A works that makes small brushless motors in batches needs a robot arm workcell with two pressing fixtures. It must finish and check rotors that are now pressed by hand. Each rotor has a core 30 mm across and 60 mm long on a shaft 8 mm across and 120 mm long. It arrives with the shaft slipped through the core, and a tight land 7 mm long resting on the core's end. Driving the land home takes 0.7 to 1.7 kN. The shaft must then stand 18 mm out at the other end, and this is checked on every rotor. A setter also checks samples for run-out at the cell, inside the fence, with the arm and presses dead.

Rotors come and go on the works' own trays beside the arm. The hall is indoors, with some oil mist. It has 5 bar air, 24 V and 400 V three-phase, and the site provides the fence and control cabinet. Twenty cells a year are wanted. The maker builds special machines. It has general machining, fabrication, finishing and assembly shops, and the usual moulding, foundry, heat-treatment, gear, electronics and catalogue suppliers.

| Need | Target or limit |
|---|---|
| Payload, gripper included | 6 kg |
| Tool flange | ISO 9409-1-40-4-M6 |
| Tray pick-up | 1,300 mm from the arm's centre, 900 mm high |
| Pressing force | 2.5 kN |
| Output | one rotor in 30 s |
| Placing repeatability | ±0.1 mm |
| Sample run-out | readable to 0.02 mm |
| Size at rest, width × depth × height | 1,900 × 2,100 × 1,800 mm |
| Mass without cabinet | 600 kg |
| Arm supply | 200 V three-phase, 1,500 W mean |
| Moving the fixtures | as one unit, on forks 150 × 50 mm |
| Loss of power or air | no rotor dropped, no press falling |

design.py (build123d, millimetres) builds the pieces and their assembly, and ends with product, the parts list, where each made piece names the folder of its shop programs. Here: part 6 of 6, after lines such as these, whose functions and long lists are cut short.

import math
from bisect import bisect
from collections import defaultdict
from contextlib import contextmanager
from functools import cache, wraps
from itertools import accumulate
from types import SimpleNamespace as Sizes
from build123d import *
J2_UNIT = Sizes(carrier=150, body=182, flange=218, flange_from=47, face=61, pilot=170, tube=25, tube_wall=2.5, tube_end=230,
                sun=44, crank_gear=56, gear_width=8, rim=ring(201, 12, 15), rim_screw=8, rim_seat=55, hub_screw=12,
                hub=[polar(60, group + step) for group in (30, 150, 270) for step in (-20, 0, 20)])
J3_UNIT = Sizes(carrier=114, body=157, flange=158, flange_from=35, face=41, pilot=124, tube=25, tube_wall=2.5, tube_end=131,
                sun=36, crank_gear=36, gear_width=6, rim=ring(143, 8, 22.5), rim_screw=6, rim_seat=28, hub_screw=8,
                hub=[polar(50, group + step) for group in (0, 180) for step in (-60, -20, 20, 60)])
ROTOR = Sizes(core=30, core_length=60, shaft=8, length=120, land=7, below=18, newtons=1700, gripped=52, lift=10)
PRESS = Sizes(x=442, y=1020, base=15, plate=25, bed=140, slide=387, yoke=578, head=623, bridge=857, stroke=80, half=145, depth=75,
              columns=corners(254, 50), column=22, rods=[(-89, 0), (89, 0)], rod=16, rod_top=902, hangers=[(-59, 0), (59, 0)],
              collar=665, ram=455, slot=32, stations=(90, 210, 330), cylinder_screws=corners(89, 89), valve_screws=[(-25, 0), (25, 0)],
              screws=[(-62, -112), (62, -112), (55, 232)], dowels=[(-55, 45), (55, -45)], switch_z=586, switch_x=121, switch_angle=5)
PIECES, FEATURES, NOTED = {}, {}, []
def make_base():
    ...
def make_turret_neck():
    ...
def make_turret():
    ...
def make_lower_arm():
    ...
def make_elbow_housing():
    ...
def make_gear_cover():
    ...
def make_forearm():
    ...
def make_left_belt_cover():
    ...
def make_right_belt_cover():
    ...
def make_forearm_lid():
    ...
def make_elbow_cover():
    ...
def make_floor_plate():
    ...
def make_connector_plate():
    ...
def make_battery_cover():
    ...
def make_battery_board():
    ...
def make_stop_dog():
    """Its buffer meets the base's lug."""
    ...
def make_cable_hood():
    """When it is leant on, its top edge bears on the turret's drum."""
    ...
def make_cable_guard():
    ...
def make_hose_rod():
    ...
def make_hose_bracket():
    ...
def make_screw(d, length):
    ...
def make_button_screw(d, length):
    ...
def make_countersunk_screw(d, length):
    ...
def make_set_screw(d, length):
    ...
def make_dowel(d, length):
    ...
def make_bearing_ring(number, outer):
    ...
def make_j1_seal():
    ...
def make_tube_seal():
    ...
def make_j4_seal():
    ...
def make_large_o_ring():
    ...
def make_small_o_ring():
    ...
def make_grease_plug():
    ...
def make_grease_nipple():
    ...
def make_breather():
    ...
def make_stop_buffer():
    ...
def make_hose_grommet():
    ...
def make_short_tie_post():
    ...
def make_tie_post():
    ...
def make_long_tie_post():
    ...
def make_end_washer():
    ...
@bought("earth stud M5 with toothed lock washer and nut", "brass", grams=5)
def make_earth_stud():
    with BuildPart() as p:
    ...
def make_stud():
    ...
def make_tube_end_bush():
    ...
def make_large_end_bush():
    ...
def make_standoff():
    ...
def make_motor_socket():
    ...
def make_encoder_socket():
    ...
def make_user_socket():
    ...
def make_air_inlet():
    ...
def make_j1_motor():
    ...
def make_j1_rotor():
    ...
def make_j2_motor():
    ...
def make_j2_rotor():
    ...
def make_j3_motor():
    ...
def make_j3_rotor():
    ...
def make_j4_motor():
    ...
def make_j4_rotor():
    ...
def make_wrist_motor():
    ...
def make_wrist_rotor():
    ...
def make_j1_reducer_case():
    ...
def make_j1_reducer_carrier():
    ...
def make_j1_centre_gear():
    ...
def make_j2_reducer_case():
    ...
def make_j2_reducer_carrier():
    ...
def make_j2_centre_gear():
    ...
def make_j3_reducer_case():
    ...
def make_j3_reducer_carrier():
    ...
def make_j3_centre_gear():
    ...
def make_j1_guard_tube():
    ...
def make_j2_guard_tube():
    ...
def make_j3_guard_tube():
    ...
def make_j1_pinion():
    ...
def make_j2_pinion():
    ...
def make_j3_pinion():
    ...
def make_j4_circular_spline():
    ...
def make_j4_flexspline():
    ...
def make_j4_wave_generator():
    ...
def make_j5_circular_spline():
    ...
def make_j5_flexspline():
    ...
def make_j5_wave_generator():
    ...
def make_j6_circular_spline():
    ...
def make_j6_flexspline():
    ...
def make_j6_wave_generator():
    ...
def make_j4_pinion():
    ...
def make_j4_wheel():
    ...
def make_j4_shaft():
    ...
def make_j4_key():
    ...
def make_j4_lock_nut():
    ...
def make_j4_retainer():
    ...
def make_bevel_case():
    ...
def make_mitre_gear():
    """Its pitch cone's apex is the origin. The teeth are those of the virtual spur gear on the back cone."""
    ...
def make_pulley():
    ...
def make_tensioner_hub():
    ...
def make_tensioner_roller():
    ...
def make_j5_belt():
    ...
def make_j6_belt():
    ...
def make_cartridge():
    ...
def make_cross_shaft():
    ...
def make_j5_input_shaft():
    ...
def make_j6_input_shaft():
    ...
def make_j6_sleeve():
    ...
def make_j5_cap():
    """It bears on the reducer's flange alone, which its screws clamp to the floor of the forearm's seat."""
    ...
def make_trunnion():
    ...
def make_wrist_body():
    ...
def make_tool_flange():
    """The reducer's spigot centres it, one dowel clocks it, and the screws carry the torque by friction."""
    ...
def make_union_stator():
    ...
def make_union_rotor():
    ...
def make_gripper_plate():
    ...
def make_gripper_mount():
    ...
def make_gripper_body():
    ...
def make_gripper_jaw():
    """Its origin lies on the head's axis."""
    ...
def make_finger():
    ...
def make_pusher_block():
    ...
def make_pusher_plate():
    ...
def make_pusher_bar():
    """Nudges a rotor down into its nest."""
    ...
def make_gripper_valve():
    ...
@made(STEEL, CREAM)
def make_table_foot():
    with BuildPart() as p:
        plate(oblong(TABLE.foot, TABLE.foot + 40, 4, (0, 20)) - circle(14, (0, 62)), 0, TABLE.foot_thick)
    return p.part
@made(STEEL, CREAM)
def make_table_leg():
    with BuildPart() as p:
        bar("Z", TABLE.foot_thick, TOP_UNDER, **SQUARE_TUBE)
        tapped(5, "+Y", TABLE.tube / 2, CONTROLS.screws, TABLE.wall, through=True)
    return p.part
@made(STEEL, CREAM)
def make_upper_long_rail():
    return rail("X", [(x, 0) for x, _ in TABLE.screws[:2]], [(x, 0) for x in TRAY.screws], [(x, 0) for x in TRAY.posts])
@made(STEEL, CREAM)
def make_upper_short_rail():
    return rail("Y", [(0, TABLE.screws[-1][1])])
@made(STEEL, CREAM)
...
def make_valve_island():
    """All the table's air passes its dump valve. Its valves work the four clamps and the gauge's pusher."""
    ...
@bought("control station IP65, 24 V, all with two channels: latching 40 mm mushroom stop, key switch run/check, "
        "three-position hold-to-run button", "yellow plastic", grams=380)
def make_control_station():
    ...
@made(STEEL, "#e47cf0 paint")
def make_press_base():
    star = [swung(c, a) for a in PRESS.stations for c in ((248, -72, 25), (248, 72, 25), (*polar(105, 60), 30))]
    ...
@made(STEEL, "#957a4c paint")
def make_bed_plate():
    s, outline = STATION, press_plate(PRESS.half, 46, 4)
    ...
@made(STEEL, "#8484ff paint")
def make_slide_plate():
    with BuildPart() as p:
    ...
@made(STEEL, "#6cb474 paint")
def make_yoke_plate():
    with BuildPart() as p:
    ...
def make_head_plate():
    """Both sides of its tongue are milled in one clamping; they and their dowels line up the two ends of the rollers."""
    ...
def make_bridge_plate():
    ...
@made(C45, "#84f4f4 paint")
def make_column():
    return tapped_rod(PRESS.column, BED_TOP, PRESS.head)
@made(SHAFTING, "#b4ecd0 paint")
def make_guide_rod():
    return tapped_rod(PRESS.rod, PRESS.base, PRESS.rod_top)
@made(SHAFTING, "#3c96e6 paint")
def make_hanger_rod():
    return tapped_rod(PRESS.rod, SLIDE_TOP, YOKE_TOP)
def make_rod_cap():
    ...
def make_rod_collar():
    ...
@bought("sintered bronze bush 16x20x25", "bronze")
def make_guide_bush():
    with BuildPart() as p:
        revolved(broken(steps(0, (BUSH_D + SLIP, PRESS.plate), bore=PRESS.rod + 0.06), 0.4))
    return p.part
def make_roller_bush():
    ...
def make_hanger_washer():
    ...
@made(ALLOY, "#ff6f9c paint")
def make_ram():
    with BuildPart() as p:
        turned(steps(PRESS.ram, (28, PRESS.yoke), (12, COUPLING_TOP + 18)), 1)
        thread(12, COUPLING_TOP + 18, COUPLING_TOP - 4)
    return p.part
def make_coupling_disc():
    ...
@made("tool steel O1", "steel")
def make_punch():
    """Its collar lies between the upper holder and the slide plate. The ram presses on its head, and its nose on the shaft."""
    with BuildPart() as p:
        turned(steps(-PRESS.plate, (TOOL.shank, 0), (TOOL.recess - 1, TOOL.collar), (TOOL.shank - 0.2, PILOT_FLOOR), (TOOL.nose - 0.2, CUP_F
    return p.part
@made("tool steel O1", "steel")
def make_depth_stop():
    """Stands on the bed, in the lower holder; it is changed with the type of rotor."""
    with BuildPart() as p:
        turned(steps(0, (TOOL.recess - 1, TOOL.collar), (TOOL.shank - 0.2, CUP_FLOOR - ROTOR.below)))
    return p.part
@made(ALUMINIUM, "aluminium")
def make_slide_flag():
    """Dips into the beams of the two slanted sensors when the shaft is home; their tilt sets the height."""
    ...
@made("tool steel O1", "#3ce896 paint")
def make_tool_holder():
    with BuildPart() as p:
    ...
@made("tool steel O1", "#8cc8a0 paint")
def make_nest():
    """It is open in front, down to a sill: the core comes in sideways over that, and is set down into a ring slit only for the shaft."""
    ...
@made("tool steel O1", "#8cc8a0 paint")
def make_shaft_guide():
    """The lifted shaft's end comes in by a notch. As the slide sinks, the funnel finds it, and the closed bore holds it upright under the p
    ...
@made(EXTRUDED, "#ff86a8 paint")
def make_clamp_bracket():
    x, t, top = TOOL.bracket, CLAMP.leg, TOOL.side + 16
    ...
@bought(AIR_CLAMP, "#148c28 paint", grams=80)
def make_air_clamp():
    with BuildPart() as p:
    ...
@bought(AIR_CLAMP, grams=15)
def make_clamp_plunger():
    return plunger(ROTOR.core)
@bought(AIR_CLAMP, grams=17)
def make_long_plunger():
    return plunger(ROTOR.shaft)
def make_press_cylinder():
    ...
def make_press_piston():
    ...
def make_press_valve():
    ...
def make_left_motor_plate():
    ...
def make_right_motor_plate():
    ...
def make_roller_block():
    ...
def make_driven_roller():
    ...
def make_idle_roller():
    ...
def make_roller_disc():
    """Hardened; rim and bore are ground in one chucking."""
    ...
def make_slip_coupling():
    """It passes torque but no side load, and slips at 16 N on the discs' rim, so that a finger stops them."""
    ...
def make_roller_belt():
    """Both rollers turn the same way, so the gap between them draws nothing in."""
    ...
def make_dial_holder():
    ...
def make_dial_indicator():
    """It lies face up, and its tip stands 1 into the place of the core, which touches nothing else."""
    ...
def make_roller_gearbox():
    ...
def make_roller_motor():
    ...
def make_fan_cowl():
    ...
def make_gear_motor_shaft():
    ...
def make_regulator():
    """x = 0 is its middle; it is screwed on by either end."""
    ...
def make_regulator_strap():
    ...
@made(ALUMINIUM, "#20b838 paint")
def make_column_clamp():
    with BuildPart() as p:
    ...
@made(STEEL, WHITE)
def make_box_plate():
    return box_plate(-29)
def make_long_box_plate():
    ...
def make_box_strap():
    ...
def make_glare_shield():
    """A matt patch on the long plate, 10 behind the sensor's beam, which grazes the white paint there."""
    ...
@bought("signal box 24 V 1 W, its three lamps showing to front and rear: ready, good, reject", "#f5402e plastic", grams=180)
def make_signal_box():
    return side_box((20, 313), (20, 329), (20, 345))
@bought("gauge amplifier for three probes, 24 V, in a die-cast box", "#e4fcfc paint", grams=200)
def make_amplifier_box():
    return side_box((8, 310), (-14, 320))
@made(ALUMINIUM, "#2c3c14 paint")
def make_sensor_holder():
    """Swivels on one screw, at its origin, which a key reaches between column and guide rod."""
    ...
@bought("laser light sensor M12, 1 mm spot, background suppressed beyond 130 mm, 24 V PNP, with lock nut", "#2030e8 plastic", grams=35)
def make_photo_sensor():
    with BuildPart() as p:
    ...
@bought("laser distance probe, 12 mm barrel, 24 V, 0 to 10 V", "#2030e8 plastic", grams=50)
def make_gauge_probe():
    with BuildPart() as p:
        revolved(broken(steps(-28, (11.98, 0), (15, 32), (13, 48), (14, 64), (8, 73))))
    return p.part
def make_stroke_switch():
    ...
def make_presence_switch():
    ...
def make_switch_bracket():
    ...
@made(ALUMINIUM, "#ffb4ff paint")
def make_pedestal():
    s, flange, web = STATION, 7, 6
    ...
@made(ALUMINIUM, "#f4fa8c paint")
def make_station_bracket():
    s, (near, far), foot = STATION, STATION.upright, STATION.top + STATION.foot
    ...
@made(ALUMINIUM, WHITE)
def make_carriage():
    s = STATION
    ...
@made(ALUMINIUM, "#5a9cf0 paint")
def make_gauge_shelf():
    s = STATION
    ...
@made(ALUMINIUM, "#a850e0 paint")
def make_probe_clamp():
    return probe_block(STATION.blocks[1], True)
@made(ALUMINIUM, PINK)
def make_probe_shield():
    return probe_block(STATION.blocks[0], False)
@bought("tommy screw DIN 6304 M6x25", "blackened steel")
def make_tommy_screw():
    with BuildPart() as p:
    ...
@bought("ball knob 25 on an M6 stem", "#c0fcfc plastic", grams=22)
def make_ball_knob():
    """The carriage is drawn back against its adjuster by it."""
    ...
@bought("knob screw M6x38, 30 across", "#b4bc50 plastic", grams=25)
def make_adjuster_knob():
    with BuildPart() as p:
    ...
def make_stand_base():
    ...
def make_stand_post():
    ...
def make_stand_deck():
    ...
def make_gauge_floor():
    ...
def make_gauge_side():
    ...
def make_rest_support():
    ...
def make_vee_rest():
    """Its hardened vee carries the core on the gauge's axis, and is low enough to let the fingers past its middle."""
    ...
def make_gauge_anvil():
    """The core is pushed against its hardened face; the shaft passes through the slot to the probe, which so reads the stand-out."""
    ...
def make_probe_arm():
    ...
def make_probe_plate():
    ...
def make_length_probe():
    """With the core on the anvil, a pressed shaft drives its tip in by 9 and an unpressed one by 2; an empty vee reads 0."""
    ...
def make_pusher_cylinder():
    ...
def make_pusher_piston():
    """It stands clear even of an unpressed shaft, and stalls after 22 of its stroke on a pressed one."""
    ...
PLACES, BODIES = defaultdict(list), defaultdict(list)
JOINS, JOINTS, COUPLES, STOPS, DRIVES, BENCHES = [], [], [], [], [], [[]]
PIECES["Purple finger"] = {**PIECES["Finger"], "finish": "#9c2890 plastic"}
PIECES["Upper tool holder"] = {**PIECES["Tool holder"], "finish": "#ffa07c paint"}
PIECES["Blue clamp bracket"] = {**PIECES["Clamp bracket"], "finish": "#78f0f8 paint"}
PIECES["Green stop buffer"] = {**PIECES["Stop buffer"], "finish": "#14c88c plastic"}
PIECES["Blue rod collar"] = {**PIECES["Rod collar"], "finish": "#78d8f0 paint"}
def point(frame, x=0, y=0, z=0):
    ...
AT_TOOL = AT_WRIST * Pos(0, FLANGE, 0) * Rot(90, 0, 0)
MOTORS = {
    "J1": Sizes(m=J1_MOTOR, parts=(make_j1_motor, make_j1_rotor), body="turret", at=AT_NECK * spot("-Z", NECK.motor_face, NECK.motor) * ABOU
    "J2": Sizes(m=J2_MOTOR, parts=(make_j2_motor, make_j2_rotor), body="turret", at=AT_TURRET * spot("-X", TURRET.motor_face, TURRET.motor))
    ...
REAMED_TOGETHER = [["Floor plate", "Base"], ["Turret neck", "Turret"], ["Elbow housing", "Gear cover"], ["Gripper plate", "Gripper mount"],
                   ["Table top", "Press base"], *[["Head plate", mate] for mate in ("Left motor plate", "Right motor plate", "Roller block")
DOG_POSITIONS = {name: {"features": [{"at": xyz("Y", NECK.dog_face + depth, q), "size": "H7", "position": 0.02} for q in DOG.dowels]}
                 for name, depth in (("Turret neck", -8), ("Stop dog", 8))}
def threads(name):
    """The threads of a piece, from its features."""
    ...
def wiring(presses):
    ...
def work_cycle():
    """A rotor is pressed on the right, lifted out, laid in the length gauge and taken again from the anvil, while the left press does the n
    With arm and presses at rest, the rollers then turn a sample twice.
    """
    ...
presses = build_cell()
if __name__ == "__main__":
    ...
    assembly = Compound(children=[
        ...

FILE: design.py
        *[at * make_coupling_disc() for at in PLACES["Coupling disc"]],  # Coupling disc
        *[at * make_hanger_washer() for at in PLACES["Hanger washer"]],  # Hanger washer
        *[at * make_head_plate() for at in PLACES["Head plate"]],  # Head plate
        *[at * make_press_cylinder() for at in PLACES["Press cylinder"]],  # Press cylinder
        *[at * make_press_piston() for at in PLACES["Press piston"]],  # Press piston
        *[at * make_switch_bracket() for at in PLACES["Switch bracket"]],  # Switch bracket
        *[at * make_stroke_switch() for at in PLACES["Stroke switch"]],  # Stroke switch
        *[at * make_rod_collar() for at in PLACES["Rod collar"]],  # Rod collar
        *[at * make_rod_collar() for at in PLACES["Blue rod collar"]],  # Blue rod collar
        *[at * make_bridge_plate() for at in PLACES["Bridge plate"]],  # Bridge plate
        *[at * make_press_valve() for at in PLACES["Press valve"]],  # Press valve
        *[at * make_rod_cap() for at in PLACES["Rod cap"]],  # Rod cap
        *[at * make_left_motor_plate() for at in PLACES["Left motor plate"]],  # Left motor plate
        *[at * make_right_motor_plate() for at in PLACES["Right motor plate"]],  # Right motor plate
        *[at * make_roller_bush() for at in PLACES["Roller bush"]],  # Roller bush
        *[at * make_roller_gearbox() for at in PLACES["Roller gearbox"]],  # Roller gearbox
        *[at * make_roller_motor() for at in PLACES["Roller motor"]],  # Roller motor
        *[at * make_fan_cowl() for at in PLACES["Fan cowl"]],  # Fan cowl
        *[at * make_gear_motor_shaft() for at in PLACES["Gear motor shaft"]],  # Gear motor shaft
        *[at * make_slip_coupling() for at in PLACES["Slip coupling"]],  # Slip coupling
        *[at * make_driven_roller() for at in PLACES["Driven roller"]],  # Driven roller
        *[at * make_roller_disc() for at in PLACES["Roller disc"]],  # Roller disc
        *[at * make_idle_roller() for at in PLACES["Idle roller"]],  # Idle roller
        *[at * make_roller_belt() for at in PLACES["Roller belt"]],  # Roller belt
        *[at * make_dial_holder() for at in PLACES["Dial holder"]],  # Dial holder
        *[at * make_dial_indicator() for at in PLACES["Dial indicator"]],  # Dial indicator
        *[at * make_roller_block() for at in PLACES["Roller block"]],  # Roller block
        *[at * make_regulator_strap() for at in PLACES["Regulator strap"]],  # Regulator strap
        *[at * make_regulator() for at in PLACES["Regulator"]],  # Regulator
        *[at * make_long_box_plate() for at in PLACES["Long box plate"]],  # Long box plate
        *[at * make_glare_shield() for at in PLACES["Glare shield"]],  # Glare shield
        *[at * make_box_strap() for at in PLACES["Box strap"]],  # Box strap
        *[at * make_stand_base() for at in PLACES["Stand base"]],  # Stand base
        *[at * make_stand_post() for at in PLACES["Stand post"]],  # Stand post
        *[at * make_stand_deck() for at in PLACES["Stand deck"]],  # Stand deck
        *[at * make_gauge_floor() for at in PLACES["Gauge floor"]],  # Gauge floor
        *[at * make_gauge_side() for at in PLACES["Gauge side"]],  # Gauge side
        *[at * make_rest_support() for at in PLACES["Rest support"]],  # Rest support
        *[at * make_probe_arm() for at in PLACES["Probe arm"]],  # Probe arm
        *[at * make_vee_rest() for at in PLACES["Vee rest"]],  # Vee rest
        *[at * make_gauge_anvil() for at in PLACES["Gauge anvil"]],  # Gauge anvil
        *[at * make_probe_plate() for at in PLACES["Probe plate"]],  # Probe plate
        *[at * make_length_probe() for at in PLACES["Length probe"]],  # Length probe
        *[at * make_pusher_cylinder() for at in PLACES["Pusher cylinder"]],  # Pusher cylinder
        *[at * make_pusher_piston() for at in PLACES["Pusher piston"]],  # Pusher piston
        *[at * make_presence_switch() for at in PLACES["Presence switch"]],  # Presence switch
        *[at * make_stud() for at in PLACES["Stud"]],  # Stud
        *[at * make_cable_mast() for at in PLACES["Cable mast"]],  # Cable mast
        *[at * make_floor_plate() for at in PLACES["Floor plate"]],  # Floor plate
        *[at * make_base() for at in PLACES["Base"]],  # Base
        *[at * make_long_tie_post() for at in PLACES["Long tie post"]],  # Long tie post
        *[at * make_turret_neck() for at in PLACES["Turret neck"]],  # Turret neck

        *[at * make_j1_reducer_case() for at in PLACES["J1 reducer case"]],  # J1 reducer case
        *[at * make_j1_reducer_carrier() for at in PLACES["J1 reducer carrier"]],  # J1 reducer carrier
        *[at * make_j1_centre_gear() for at in PLACES["J1 centre gear"]],  # J1 centre gear
        *[at * make_j1_guard_tube() for at in PLACES["J1 guard tube"]],  # J1 guard tube
        *[at * make_large_o_ring() for at in PLACES["Large o ring"]],  # Large o ring
        *[at * make_j1_seal() for at in PLACES["J1 seal"]],  # J1 seal
        *[at * make_large_end_bush() for at in PLACES["Large end bush"]],  # Large end bush
        *[at * make_grease_plug() for at in PLACES["Grease plug"]],  # Grease plug
        *[at * make_stop_dog() for at in PLACES["Stop dog"]],  # Stop dog
        *[at * make_stop_buffer() for at in PLACES["Stop buffer"]],  # Stop buffer
        *[at * make_turret() for at in PLACES["Turret"]],  # Turret
        *[at * make_tie_post() for at in PLACES["Tie post"]],  # Tie post
        *[at * make_j1_motor() for at in PLACES["J1 motor"]],  # J1 motor
        *[at * make_j1_rotor() for at in PLACES["J1 rotor"]],  # J1 rotor
        *[at * make_j1_pinion() for at in PLACES["J1 pinion"]],  # J1 pinion
        *[at * make_end_washer() for at in PLACES["End washer"]],  # End washer
        *[at * make_j2_reducer_case() for at in PLACES["J2 reducer case"]],  # J2 reducer case
        *[at * make_j2_reducer_carrier() for at in PLACES["J2 reducer carrier"]],  # J2 reducer carrier
        *[at * make_j2_guard_tube() for at in PLACES["J2 guard tube"]],  # J2 guard tube
        *[at * make_j2_motor() for at in PLACES["J2 motor"]],  # J2 motor
        *[at * make_j2_rotor() for at in PLACES["J2 rotor"]],  # J2 rotor
        *[at * make_j2_centre_gear() for at in PLACES["J2 centre gear"]],  # J2 centre gear
        *[at * make_j2_pinion() for at in PLACES["J2 pinion"]],  # J2 pinion
        *[at * make_tube_seal() for at in PLACES["Tube seal"]],  # Tube seal
        *[at * make_tube_end_bush() for at in PLACES["Tube end bush"]],  # Tube end bush
        *[at * make_lower_arm() for at in PLACES["Lower arm"]],  # Lower arm
        *[at * make_elbow_housing() for at in PLACES["Elbow housing"]],  # Elbow housing
        *[at * make_j3_reducer_case() for at in PLACES["J3 reducer case"]],  # J3 reducer case
        *[at * make_j3_reducer_carrier() for at in PLACES["J3 reducer carrier"]],  # J3 reducer carrier
        *[at * make_j3_centre_gear() for at in PLACES["J3 centre gear"]],  # J3 centre gear
        *[at * make_j3_guard_tube() for at in PLACES["J3 guard tube"]],  # J3 guard tube
        *[at * make_small_o_ring() for at in PLACES["Small o ring"]],  # Small o ring
        *[at * make_j3_motor() for at in PLACES["J3 motor"]],  # J3 motor
        *[at * make_j3_rotor() for at in PLACES["J3 rotor"]],  # J3 rotor
        *[at * make_j3_pinion() for at in PLACES["J3 pinion"]],  # J3 pinion
        *[at * make_j4_circular_spline() for at in PLACES["J4 circular spline"]],  # J4 circular spline
        *[at * make_j4_flexspline() for at in PLACES["J4 flexspline"]],  # J4 flexspline
        *[at * make_j4_pinion() for at in PLACES["J4 pinion"]],  # J4 pinion
        *[at * make_j4_motor() for at in PLACES["J4 motor"]],  # J4 motor
        *[at * make_j4_rotor() for at in PLACES["J4 rotor"]],  # J4 rotor
        *[at * make_j4_wave_generator() for at in PLACES["J4 wave generator"]],  # J4 wave generator
        *[at * make_stop_buffer() for at in PLACES["Green stop buffer"]],  # Green stop buffer
        *[at * make_grease_nipple() for at in PLACES["Grease nipple"]],  # Grease nipple
        *[at * make_breather() for at in PLACES["Breather"]],  # Breather
        *[at * make_hose_rod() for at in PLACES["Hose rod"]],  # Hose rod
        *[at * make_hose_bracket() for at in PLACES["Hose bracket"]],  # Hose bracket
        *[at * make_gripper_valve() for at in PLACES["Gripper valve"]],  # Gripper valve
        *[at * make_forearm() for at in PLACES["Forearm"]],  # Forearm
        *[at * make_bevel_case() for at in PLACES["Bevel case"]],  # Bevel case
        *[at * make_wrist_motor() for at in PLACES["Wrist motor"]],  # Wrist motor
        *[at * make_wrist_rotor() for at in PLACES["Wrist rotor"]],  # Wrist rotor
        *[at * make_mitre_gear() for at in PLACES["Mitre gear"]],  # Mitre gear
        *[at * make_cartridge() for at in PLACES["Cartridge"]],  # Cartridge
        *[at * make_cross_shaft() for at in PLACES["Cross shaft"]],  # Cross shaft
        *[at * make_short_tie_post() for at in PLACES["Short tie post"]],  # Short tie post
        *[at * make_wrist_body() for at in PLACES["Wrist body"]],  # Wrist body
        *[at * make_j5_circular_spline() for at in PLACES["J5 circular spline"]],  # J5 circular spline
        *[at * make_j5_flexspline() for at in PLACES["J5 flexspline"]],  # J5 flexspline
        *[at * make_j5_input_shaft() for at in PLACES["J5 input shaft"]],  # J5 input shaft
        *[at * make_j5_wave_generator() for at in PLACES["J5 wave generator"]],  # J5 wave generator
        *[at * make_j5_cap() for at in PLACES["J5 cap"]],  # J5 cap
        *[at * make_trunnion() for at in PLACES["Trunnion"]],  # Trunnion
        *[at * make_j6_sleeve() for at in PLACES["J6 sleeve"]],  # J6 sleeve
        *[at * make_j6_input_shaft() for at in PLACES["J6 input shaft"]],  # J6 input shaft
        *[at * make_j6_wave_generator() for at in PLACES["J6 wave generator"]],  # J6 wave generator
        *[at * make_j6_circular_spline() for at in PLACES["J6 circular spline"]],  # J6 circular spline
        *[at * make_j6_flexspline() for at in PLACES["J6 flexspline"]],  # J6 flexspline
        *[at * make_tool_flange() for at in PLACES["Tool flange"]],  # Tool flange
        *[at * make_pulley() for at in PLACES["Pulley"]],  # Pulley
        *[at * make_j5_belt() for at in PLACES["J5 belt"]],  # J5 belt
        *[at * make_tensioner_hub() for at in PLACES["Tensioner hub"]],  # Tensioner hub
        *[at * make_tensioner_roller() for at in PLACES["Tensioner roller"]],  # Tensioner roller
        *[at * make_left_belt_cover() for at in PLACES["Left belt cover"]],  # Left belt cover
        *[at * make_j6_belt() for at in PLACES["J6 belt"]],  # J6 belt
        *[at * make_right_belt_cover() for at in PLACES["Right belt cover"]],  # Right belt cover
        *[at * make_j4_shaft() for at in PLACES["J4 shaft"]],  # J4 shaft
        *[at * make_gear_cover() for at in PLACES["Gear cover"]],  # Gear cover
        *[at * make_j4_retainer() for at in PLACES["J4 retainer"]],  # J4 retainer
        *[at * make_j4_seal() for at in PLACES["J4 seal"]],  # J4 seal
        *[at * make_j4_key() for at in PLACES["J4 key"]],  # J4 key
        *[at * make_j4_wheel() for at in PLACES["J4 wheel"]],  # J4 wheel
        *[at * make_j4_lock_nut() for at in PLACES["J4 lock nut"]],  # J4 lock nut
        *[at * make_connector_plate() for at in PLACES["Connector plate"]],  # Connector plate
        *[at * make_encoder_socket() for at in PLACES["Encoder socket"]],  # Encoder socket
        *[at * make_motor_socket() for at in PLACES["Motor socket"]],  # Motor socket
        *[at * make_user_socket() for at in PLACES["User socket"]],  # User socket
        *[at * make_air_inlet() for at in PLACES["Air inlet"]],  # Air inlet
        *[at * make_battery_cover() for at in PLACES["Battery cover"]],  # Battery cover
        *[at * make_standoff() for at in PLACES["Standoff"]],  # Standoff
        *[at * make_battery_board() for at in PLACES["Battery board"]],  # Battery board
        *[at * make_cable_hood() for at in PLACES["Cable hood"]],  # Cable hood
        *[at * make_cable_guard() for at in PLACES["Cable guard"]],  # Cable guard
        *[at * make_elbow_cover() for at in PLACES["Elbow cover"]],  # Elbow cover
        *[at * make_hose_grommet() for at in PLACES["Hose grommet"]],  # Hose grommet
        *[at * make_forearm_lid() for at in PLACES["Forearm lid"]],  # Forearm lid
        *[at * make_union_stator() for at in PLACES["Union stator"]],  # Union stator
        *[at * make_union_rotor() for at in PLACES["Union rotor"]],  # Union rotor
        *[at * make_gripper_plate() for at in PLACES["Gripper plate"]],  # Gripper plate
        *[at * make_pusher_block() for at in PLACES["Pusher block"]],  # Pusher block
        *[at * make_gripper_mount() for at in PLACES["Gripper mount"]],  # Gripper mount
        *[at * make_gripper_body() for at in PLACES["Gripper body"]],  # Gripper body
        *[at * make_gripper_jaw() for at in PLACES["Gripper jaw"]],  # Gripper jaw
        *[at * make_finger() for at in PLACES["Finger"]],  # Finger
        *[at * make_finger() for at in PLACES["Purple finger"]],  # Purple finger
        *[at * make_pusher_plate() for at in PLACES["Pusher plate"]],  # Pusher plate
        *[at * make_pusher_bar() for at in PLACES["Pusher bar"]],  # Pusher bar
        *[at * make_bearing_ring(686, outer=False) for at in PLACES["Bearing 686 inner ring"]],  # Bearing 686 inner ring
        *[at * make_bearing_ring(686, outer=True) for at in PLACES["Bearing 686 outer ring"]],  # Bearing 686 outer ring
        *[at * make_bearing_ring(688, outer=False) for at in PLACES["Bearing 688 inner ring"]],  # Bearing 688 inner ring
        *[at * make_bearing_ring(688, outer=True) for at in PLACES["Bearing 688 outer ring"]],  # Bearing 688 outer ring
        *[at * make_bearing_ring(6009, outer=False) for at in PLACES["Bearing 6009 inner ring"]],  # Bearing 6009 inner ring
        *[at * make_bearing_ring(6009, outer=True) for at in PLACES["Bearing 6009 outer ring"]],  # Bearing 6009 outer ring
        *[at * make_bearing_ring(6011, outer=False) for at in PLACES["Bearing 6011 inner ring"]],  # Bearing 6011 inner ring
        *[at * make_bearing_ring(6011, outer=True) for at in PLACES["Bearing 6011 outer ring"]],  # Bearing 6011 outer ring
        *[at * make_bearing_ring(6807, outer=False) for at in PLACES["Bearing 6807 inner ring"]],  # Bearing 6807 inner ring
        *[at * make_bearing_ring(6807, outer=True) for at in PLACES["Bearing 6807 outer ring"]],  # Bearing 6807 outer ring
        *[at * make_bearing_ring(6810, outer=False) for at in PLACES["Bearing 6810 inner ring"]],  # Bearing 6810 inner ring
        *[at * make_bearing_ring(6810, outer=True) for at in PLACES["Bearing 6810 outer ring"]],  # Bearing 6810 outer ring
        *[at * make_bearing_ring(6812, outer=False) for at in PLACES["Bearing 6812 inner ring"]],  # Bearing 6812 inner ring
        *[at * make_bearing_ring(6812, outer=True) for at in PLACES["Bearing 6812 outer ring"]],  # Bearing 6812 outer ring
        *[at * make_button_screw(3, 6) for at in PLACES["Button screw M3x6"]],  # Button screw M3x6
        *[at * make_button_screw(4, 8) for at in PLACES["Button screw M4x8"]],  # Button screw M4x8
        *[at * make_button_screw(4, 12) for at in PLACES["Button screw M4x12"]],  # Button screw M4x12
        *[at * make_button_screw(4, 20) for at in PLACES["Button screw M4x20"]],  # Button screw M4x20
        *[at * make_button_screw(4, 30) for at in PLACES["Button screw M4x30"]],  # Button screw M4x30
        *[at * make_button_screw(5, 6) for at in PLACES["Button screw M5x6"]],  # Button screw M5x6
        *[at * make_button_screw(5, 10) for at in PLACES["Button screw M5x10"]],  # Button screw M5x10
        *[at * make_button_screw(5, 12) for at in PLACES["Button screw M5x12"]],  # Button screw M5x12
        *[at * make_button_screw(5, 16) for at in PLACES["Button screw M5x16"]],  # Button screw M5x16
        *[at * make_button_screw(5, 20) for at in PLACES["Button screw M5x20"]],  # Button screw M5x20
        *[at * make_button_screw(5, 30) for at in PLACES["Button screw M5x30"]],  # Button screw M5x30
        *[at * make_button_screw(8, 12) for at in PLACES["Button screw M8x12"]],  # Button screw M8x12
        *[at * make_button_screw(8, 16) for at in PLACES["Button screw M8x16"]],  # Button screw M8x16
        *[at * make_button_screw(8, 25) for at in PLACES["Button screw M8x25"]],  # Button screw M8x25
        *[at * make_countersunk_screw(6, 25) for at in PLACES["Countersunk screw M6x25"]],  # Countersunk screw M6x25
        *[at * make_dowel(3, 8) for at in PLACES["Dowel 3x8"]],  # Dowel 3x8
        *[at * make_dowel(4, 12) for at in PLACES["Dowel 4x12"]],  # Dowel 4x12
        *[at * make_dowel(6, 20) for at in PLACES["Dowel 6x20"]],  # Dowel 6x20
        *[at * make_dowel(6, 24) for at in PLACES["Dowel 6x24"]],  # Dowel 6x24
        *[at * make_dowel(8, 24) for at in PLACES["Dowel 8x24"]],  # Dowel 8x24
        *[at * make_dowel(10, 30) for at in PLACES["Dowel 10x30"]],  # Dowel 10x30
        *[at * make_dowel(20, 50) for at in PLACES["Dowel 20x50"]],  # Dowel 20x50
        *[at * make_dowel(20, 60) for at in PLACES["Dowel 20x60"]],  # Dowel 20x60
        *[at * make_dowel(20, 70) for at in PLACES["Dowel 20x70"]],  # Dowel 20x70
        *[at * make_screw(3, 6) for at in PLACES["Screw M3x6"]],  # Screw M3x6
        *[at * make_screw(3, 10) for at in PLACES["Screw M3x10"]],  # Screw M3x10
        *[at * make_screw(4, 12) for at in PLACES["Screw M4x12"]],  # Screw M4x12
        *[at * make_screw(4, 14) for at in PLACES["Screw M4x14"]],  # Screw M4x14
        *[at * make_screw(4, 16) for at in PLACES["Screw M4x16"]],  # Screw M4x16
        *[at * make_screw(4, 20) for at in PLACES["Screw M4x20"]],  # Screw M4x20
        *[at * make_screw(4, 22) for at in PLACES["Screw M4x22"]],  # Screw M4x22
        *[at * make_screw(4, 30) for at in PLACES["Screw M4x30"]],  # Screw M4x30
        *[at * make_screw(4, 50) for at in PLACES["Screw M4x50"]],  # Screw M4x50
        *[at * make_screw(5, 10) for at in PLACES["Screw M5x10"]],  # Screw M5x10
        *[at * make_screw(5, 12) for at in PLACES["Screw M5x12"]],  # Screw M5x12
        *[at * make_screw(5, 16) for at in PLACES["Screw M5x16"]],  # Screw M5x16
        *[at * make_screw(5, 20) for at in PLACES["Screw M5x20"]],  # Screw M5x20
        *[at * make_screw(5, 25) for at in PLACES["Screw M5x25"]],  # Screw M5x25
        *[at * make_screw(5, 30) for at in PLACES["Screw M5x30"]],  # Screw M5x30
        *[at * make_screw(5, 60) for at in PLACES["Screw M5x60"]],  # Screw M5x60
        *[at * make_screw(6, 12) for at in PLACES["Screw M6x12"]],  # Screw M6x12
        *[at * make_screw(6, 16) for at in PLACES["Screw M6x16"]],  # Screw M6x16
        *[at * make_screw(6, 20) for at in PLACES["Screw M6x20"]],  # Screw M6x20
        *[at * make_screw(6, 25) for at in PLACES["Screw M6x25"]],  # Screw M6x25
        *[at * make_screw(6, 35) for at in PLACES["Screw M6x35"]],  # Screw M6x35
        *[at * make_screw(6, 50) for at in PLACES["Screw M6x50"]],  # Screw M6x50
        *[at * make_screw(6, 60) for at in PLACES["Screw M6x60"]],  # Screw M6x60
        *[at * make_screw(8, 20) for at in PLACES["Screw M8x20"]],  # Screw M8x20
        *[at * make_screw(8, 25) for at in PLACES["Screw M8x25"]],  # Screw M8x25
        *[at * make_screw(8, 30) for at in PLACES["Screw M8x30"]],  # Screw M8x30
        *[at * make_screw(8, 55) for at in PLACES["Screw M8x55"]],  # Screw M8x55
        *[at * make_screw(8, 65) for at in PLACES["Screw M8x65"]],  # Screw M8x65
        *[at * make_screw(10, 25) for at in PLACES["Screw M10x25"]],  # Screw M10x25
        *[at * make_screw(12, 35) for at in PLACES["Screw M12x35"]],  # Screw M12x35
        *[at * make_screw(12, 40) for at in PLACES["Screw M12x40"]],  # Screw M12x40
        *[at * make_screw(12, 65) for at in PLACES["Screw M12x65"]],  # Screw M12x65
        *[at * make_screw(16, 35) for at in PLACES["Screw M16x35"]],  # Screw M16x35
        *[at * make_set_screw(3, 4) for at in PLACES["Set screw M3x4"]],  # Set screw M3x4
        *[at * make_set_screw(4, 5) for at in PLACES["Set screw M4x5"]],  # Set screw M4x5
        *[at * make_set_screw(4, 8) for at in PLACES["Set screw M4x8"]],  # Set screw M4x8
        *[at * make_set_screw(6, 6) for at in PLACES["Set screw M6x6"]],  # Set screw M6x6
        *[at * make_set_screw(6, 8) for at in PLACES["Set screw M6x8"]],  # Set screw M6x8
        *[at * make_set_screw(8, 16) for at in PLACES["Set screw M8x16"]],  # Set screw M8x16
    ])

    product = {
        "name": "Rotor pressing and checking cell with a six-axis arm",
        "yearly": 20,
        "pieces": {name: {**entry, **({"threads": threads(name)} if "bought" in entry and threads(name) else {})} for name, entry in PIECES.items()},
        "bodies": BODIES, "joins": JOINS, "joints": JOINTS, "couples": COUPLES, "stops": STOPS, "drives": DRIVES,
        "tools": [{"on": "Tool flange-1", "at": point(AT_TOOL), "payload_kg": 6}],
        "order": BENCHES[0],
        "tolerances": {**DOG_POSITIONS, "together": REAMED_TOGETHER},
        "harnesses": wiring(presses),
        "show": work_cycle(),
        "stands": False,
        "mounted": ["Floor plate-1"] + [f"Table foot-{k + 1}" for k in range(4)],
        # An estimate: arm 130 kg, its floor plate 25, table 150, presses 2 x 72, the rest 40.
        "spec": {"grams": 489000, "size": [1715, None, 1575], "volts": 200, "watts": 1500, "mates": [["Tool flange-1", "PCD 40"]],
                 "work": [{"drive": f"{side} press", "by": "fluid", "out": f"{side} press", "travel": PRESS.stroke, "newtons": ROTOR.newtons, "rated": 2500}
                          for side in presses]},
    }
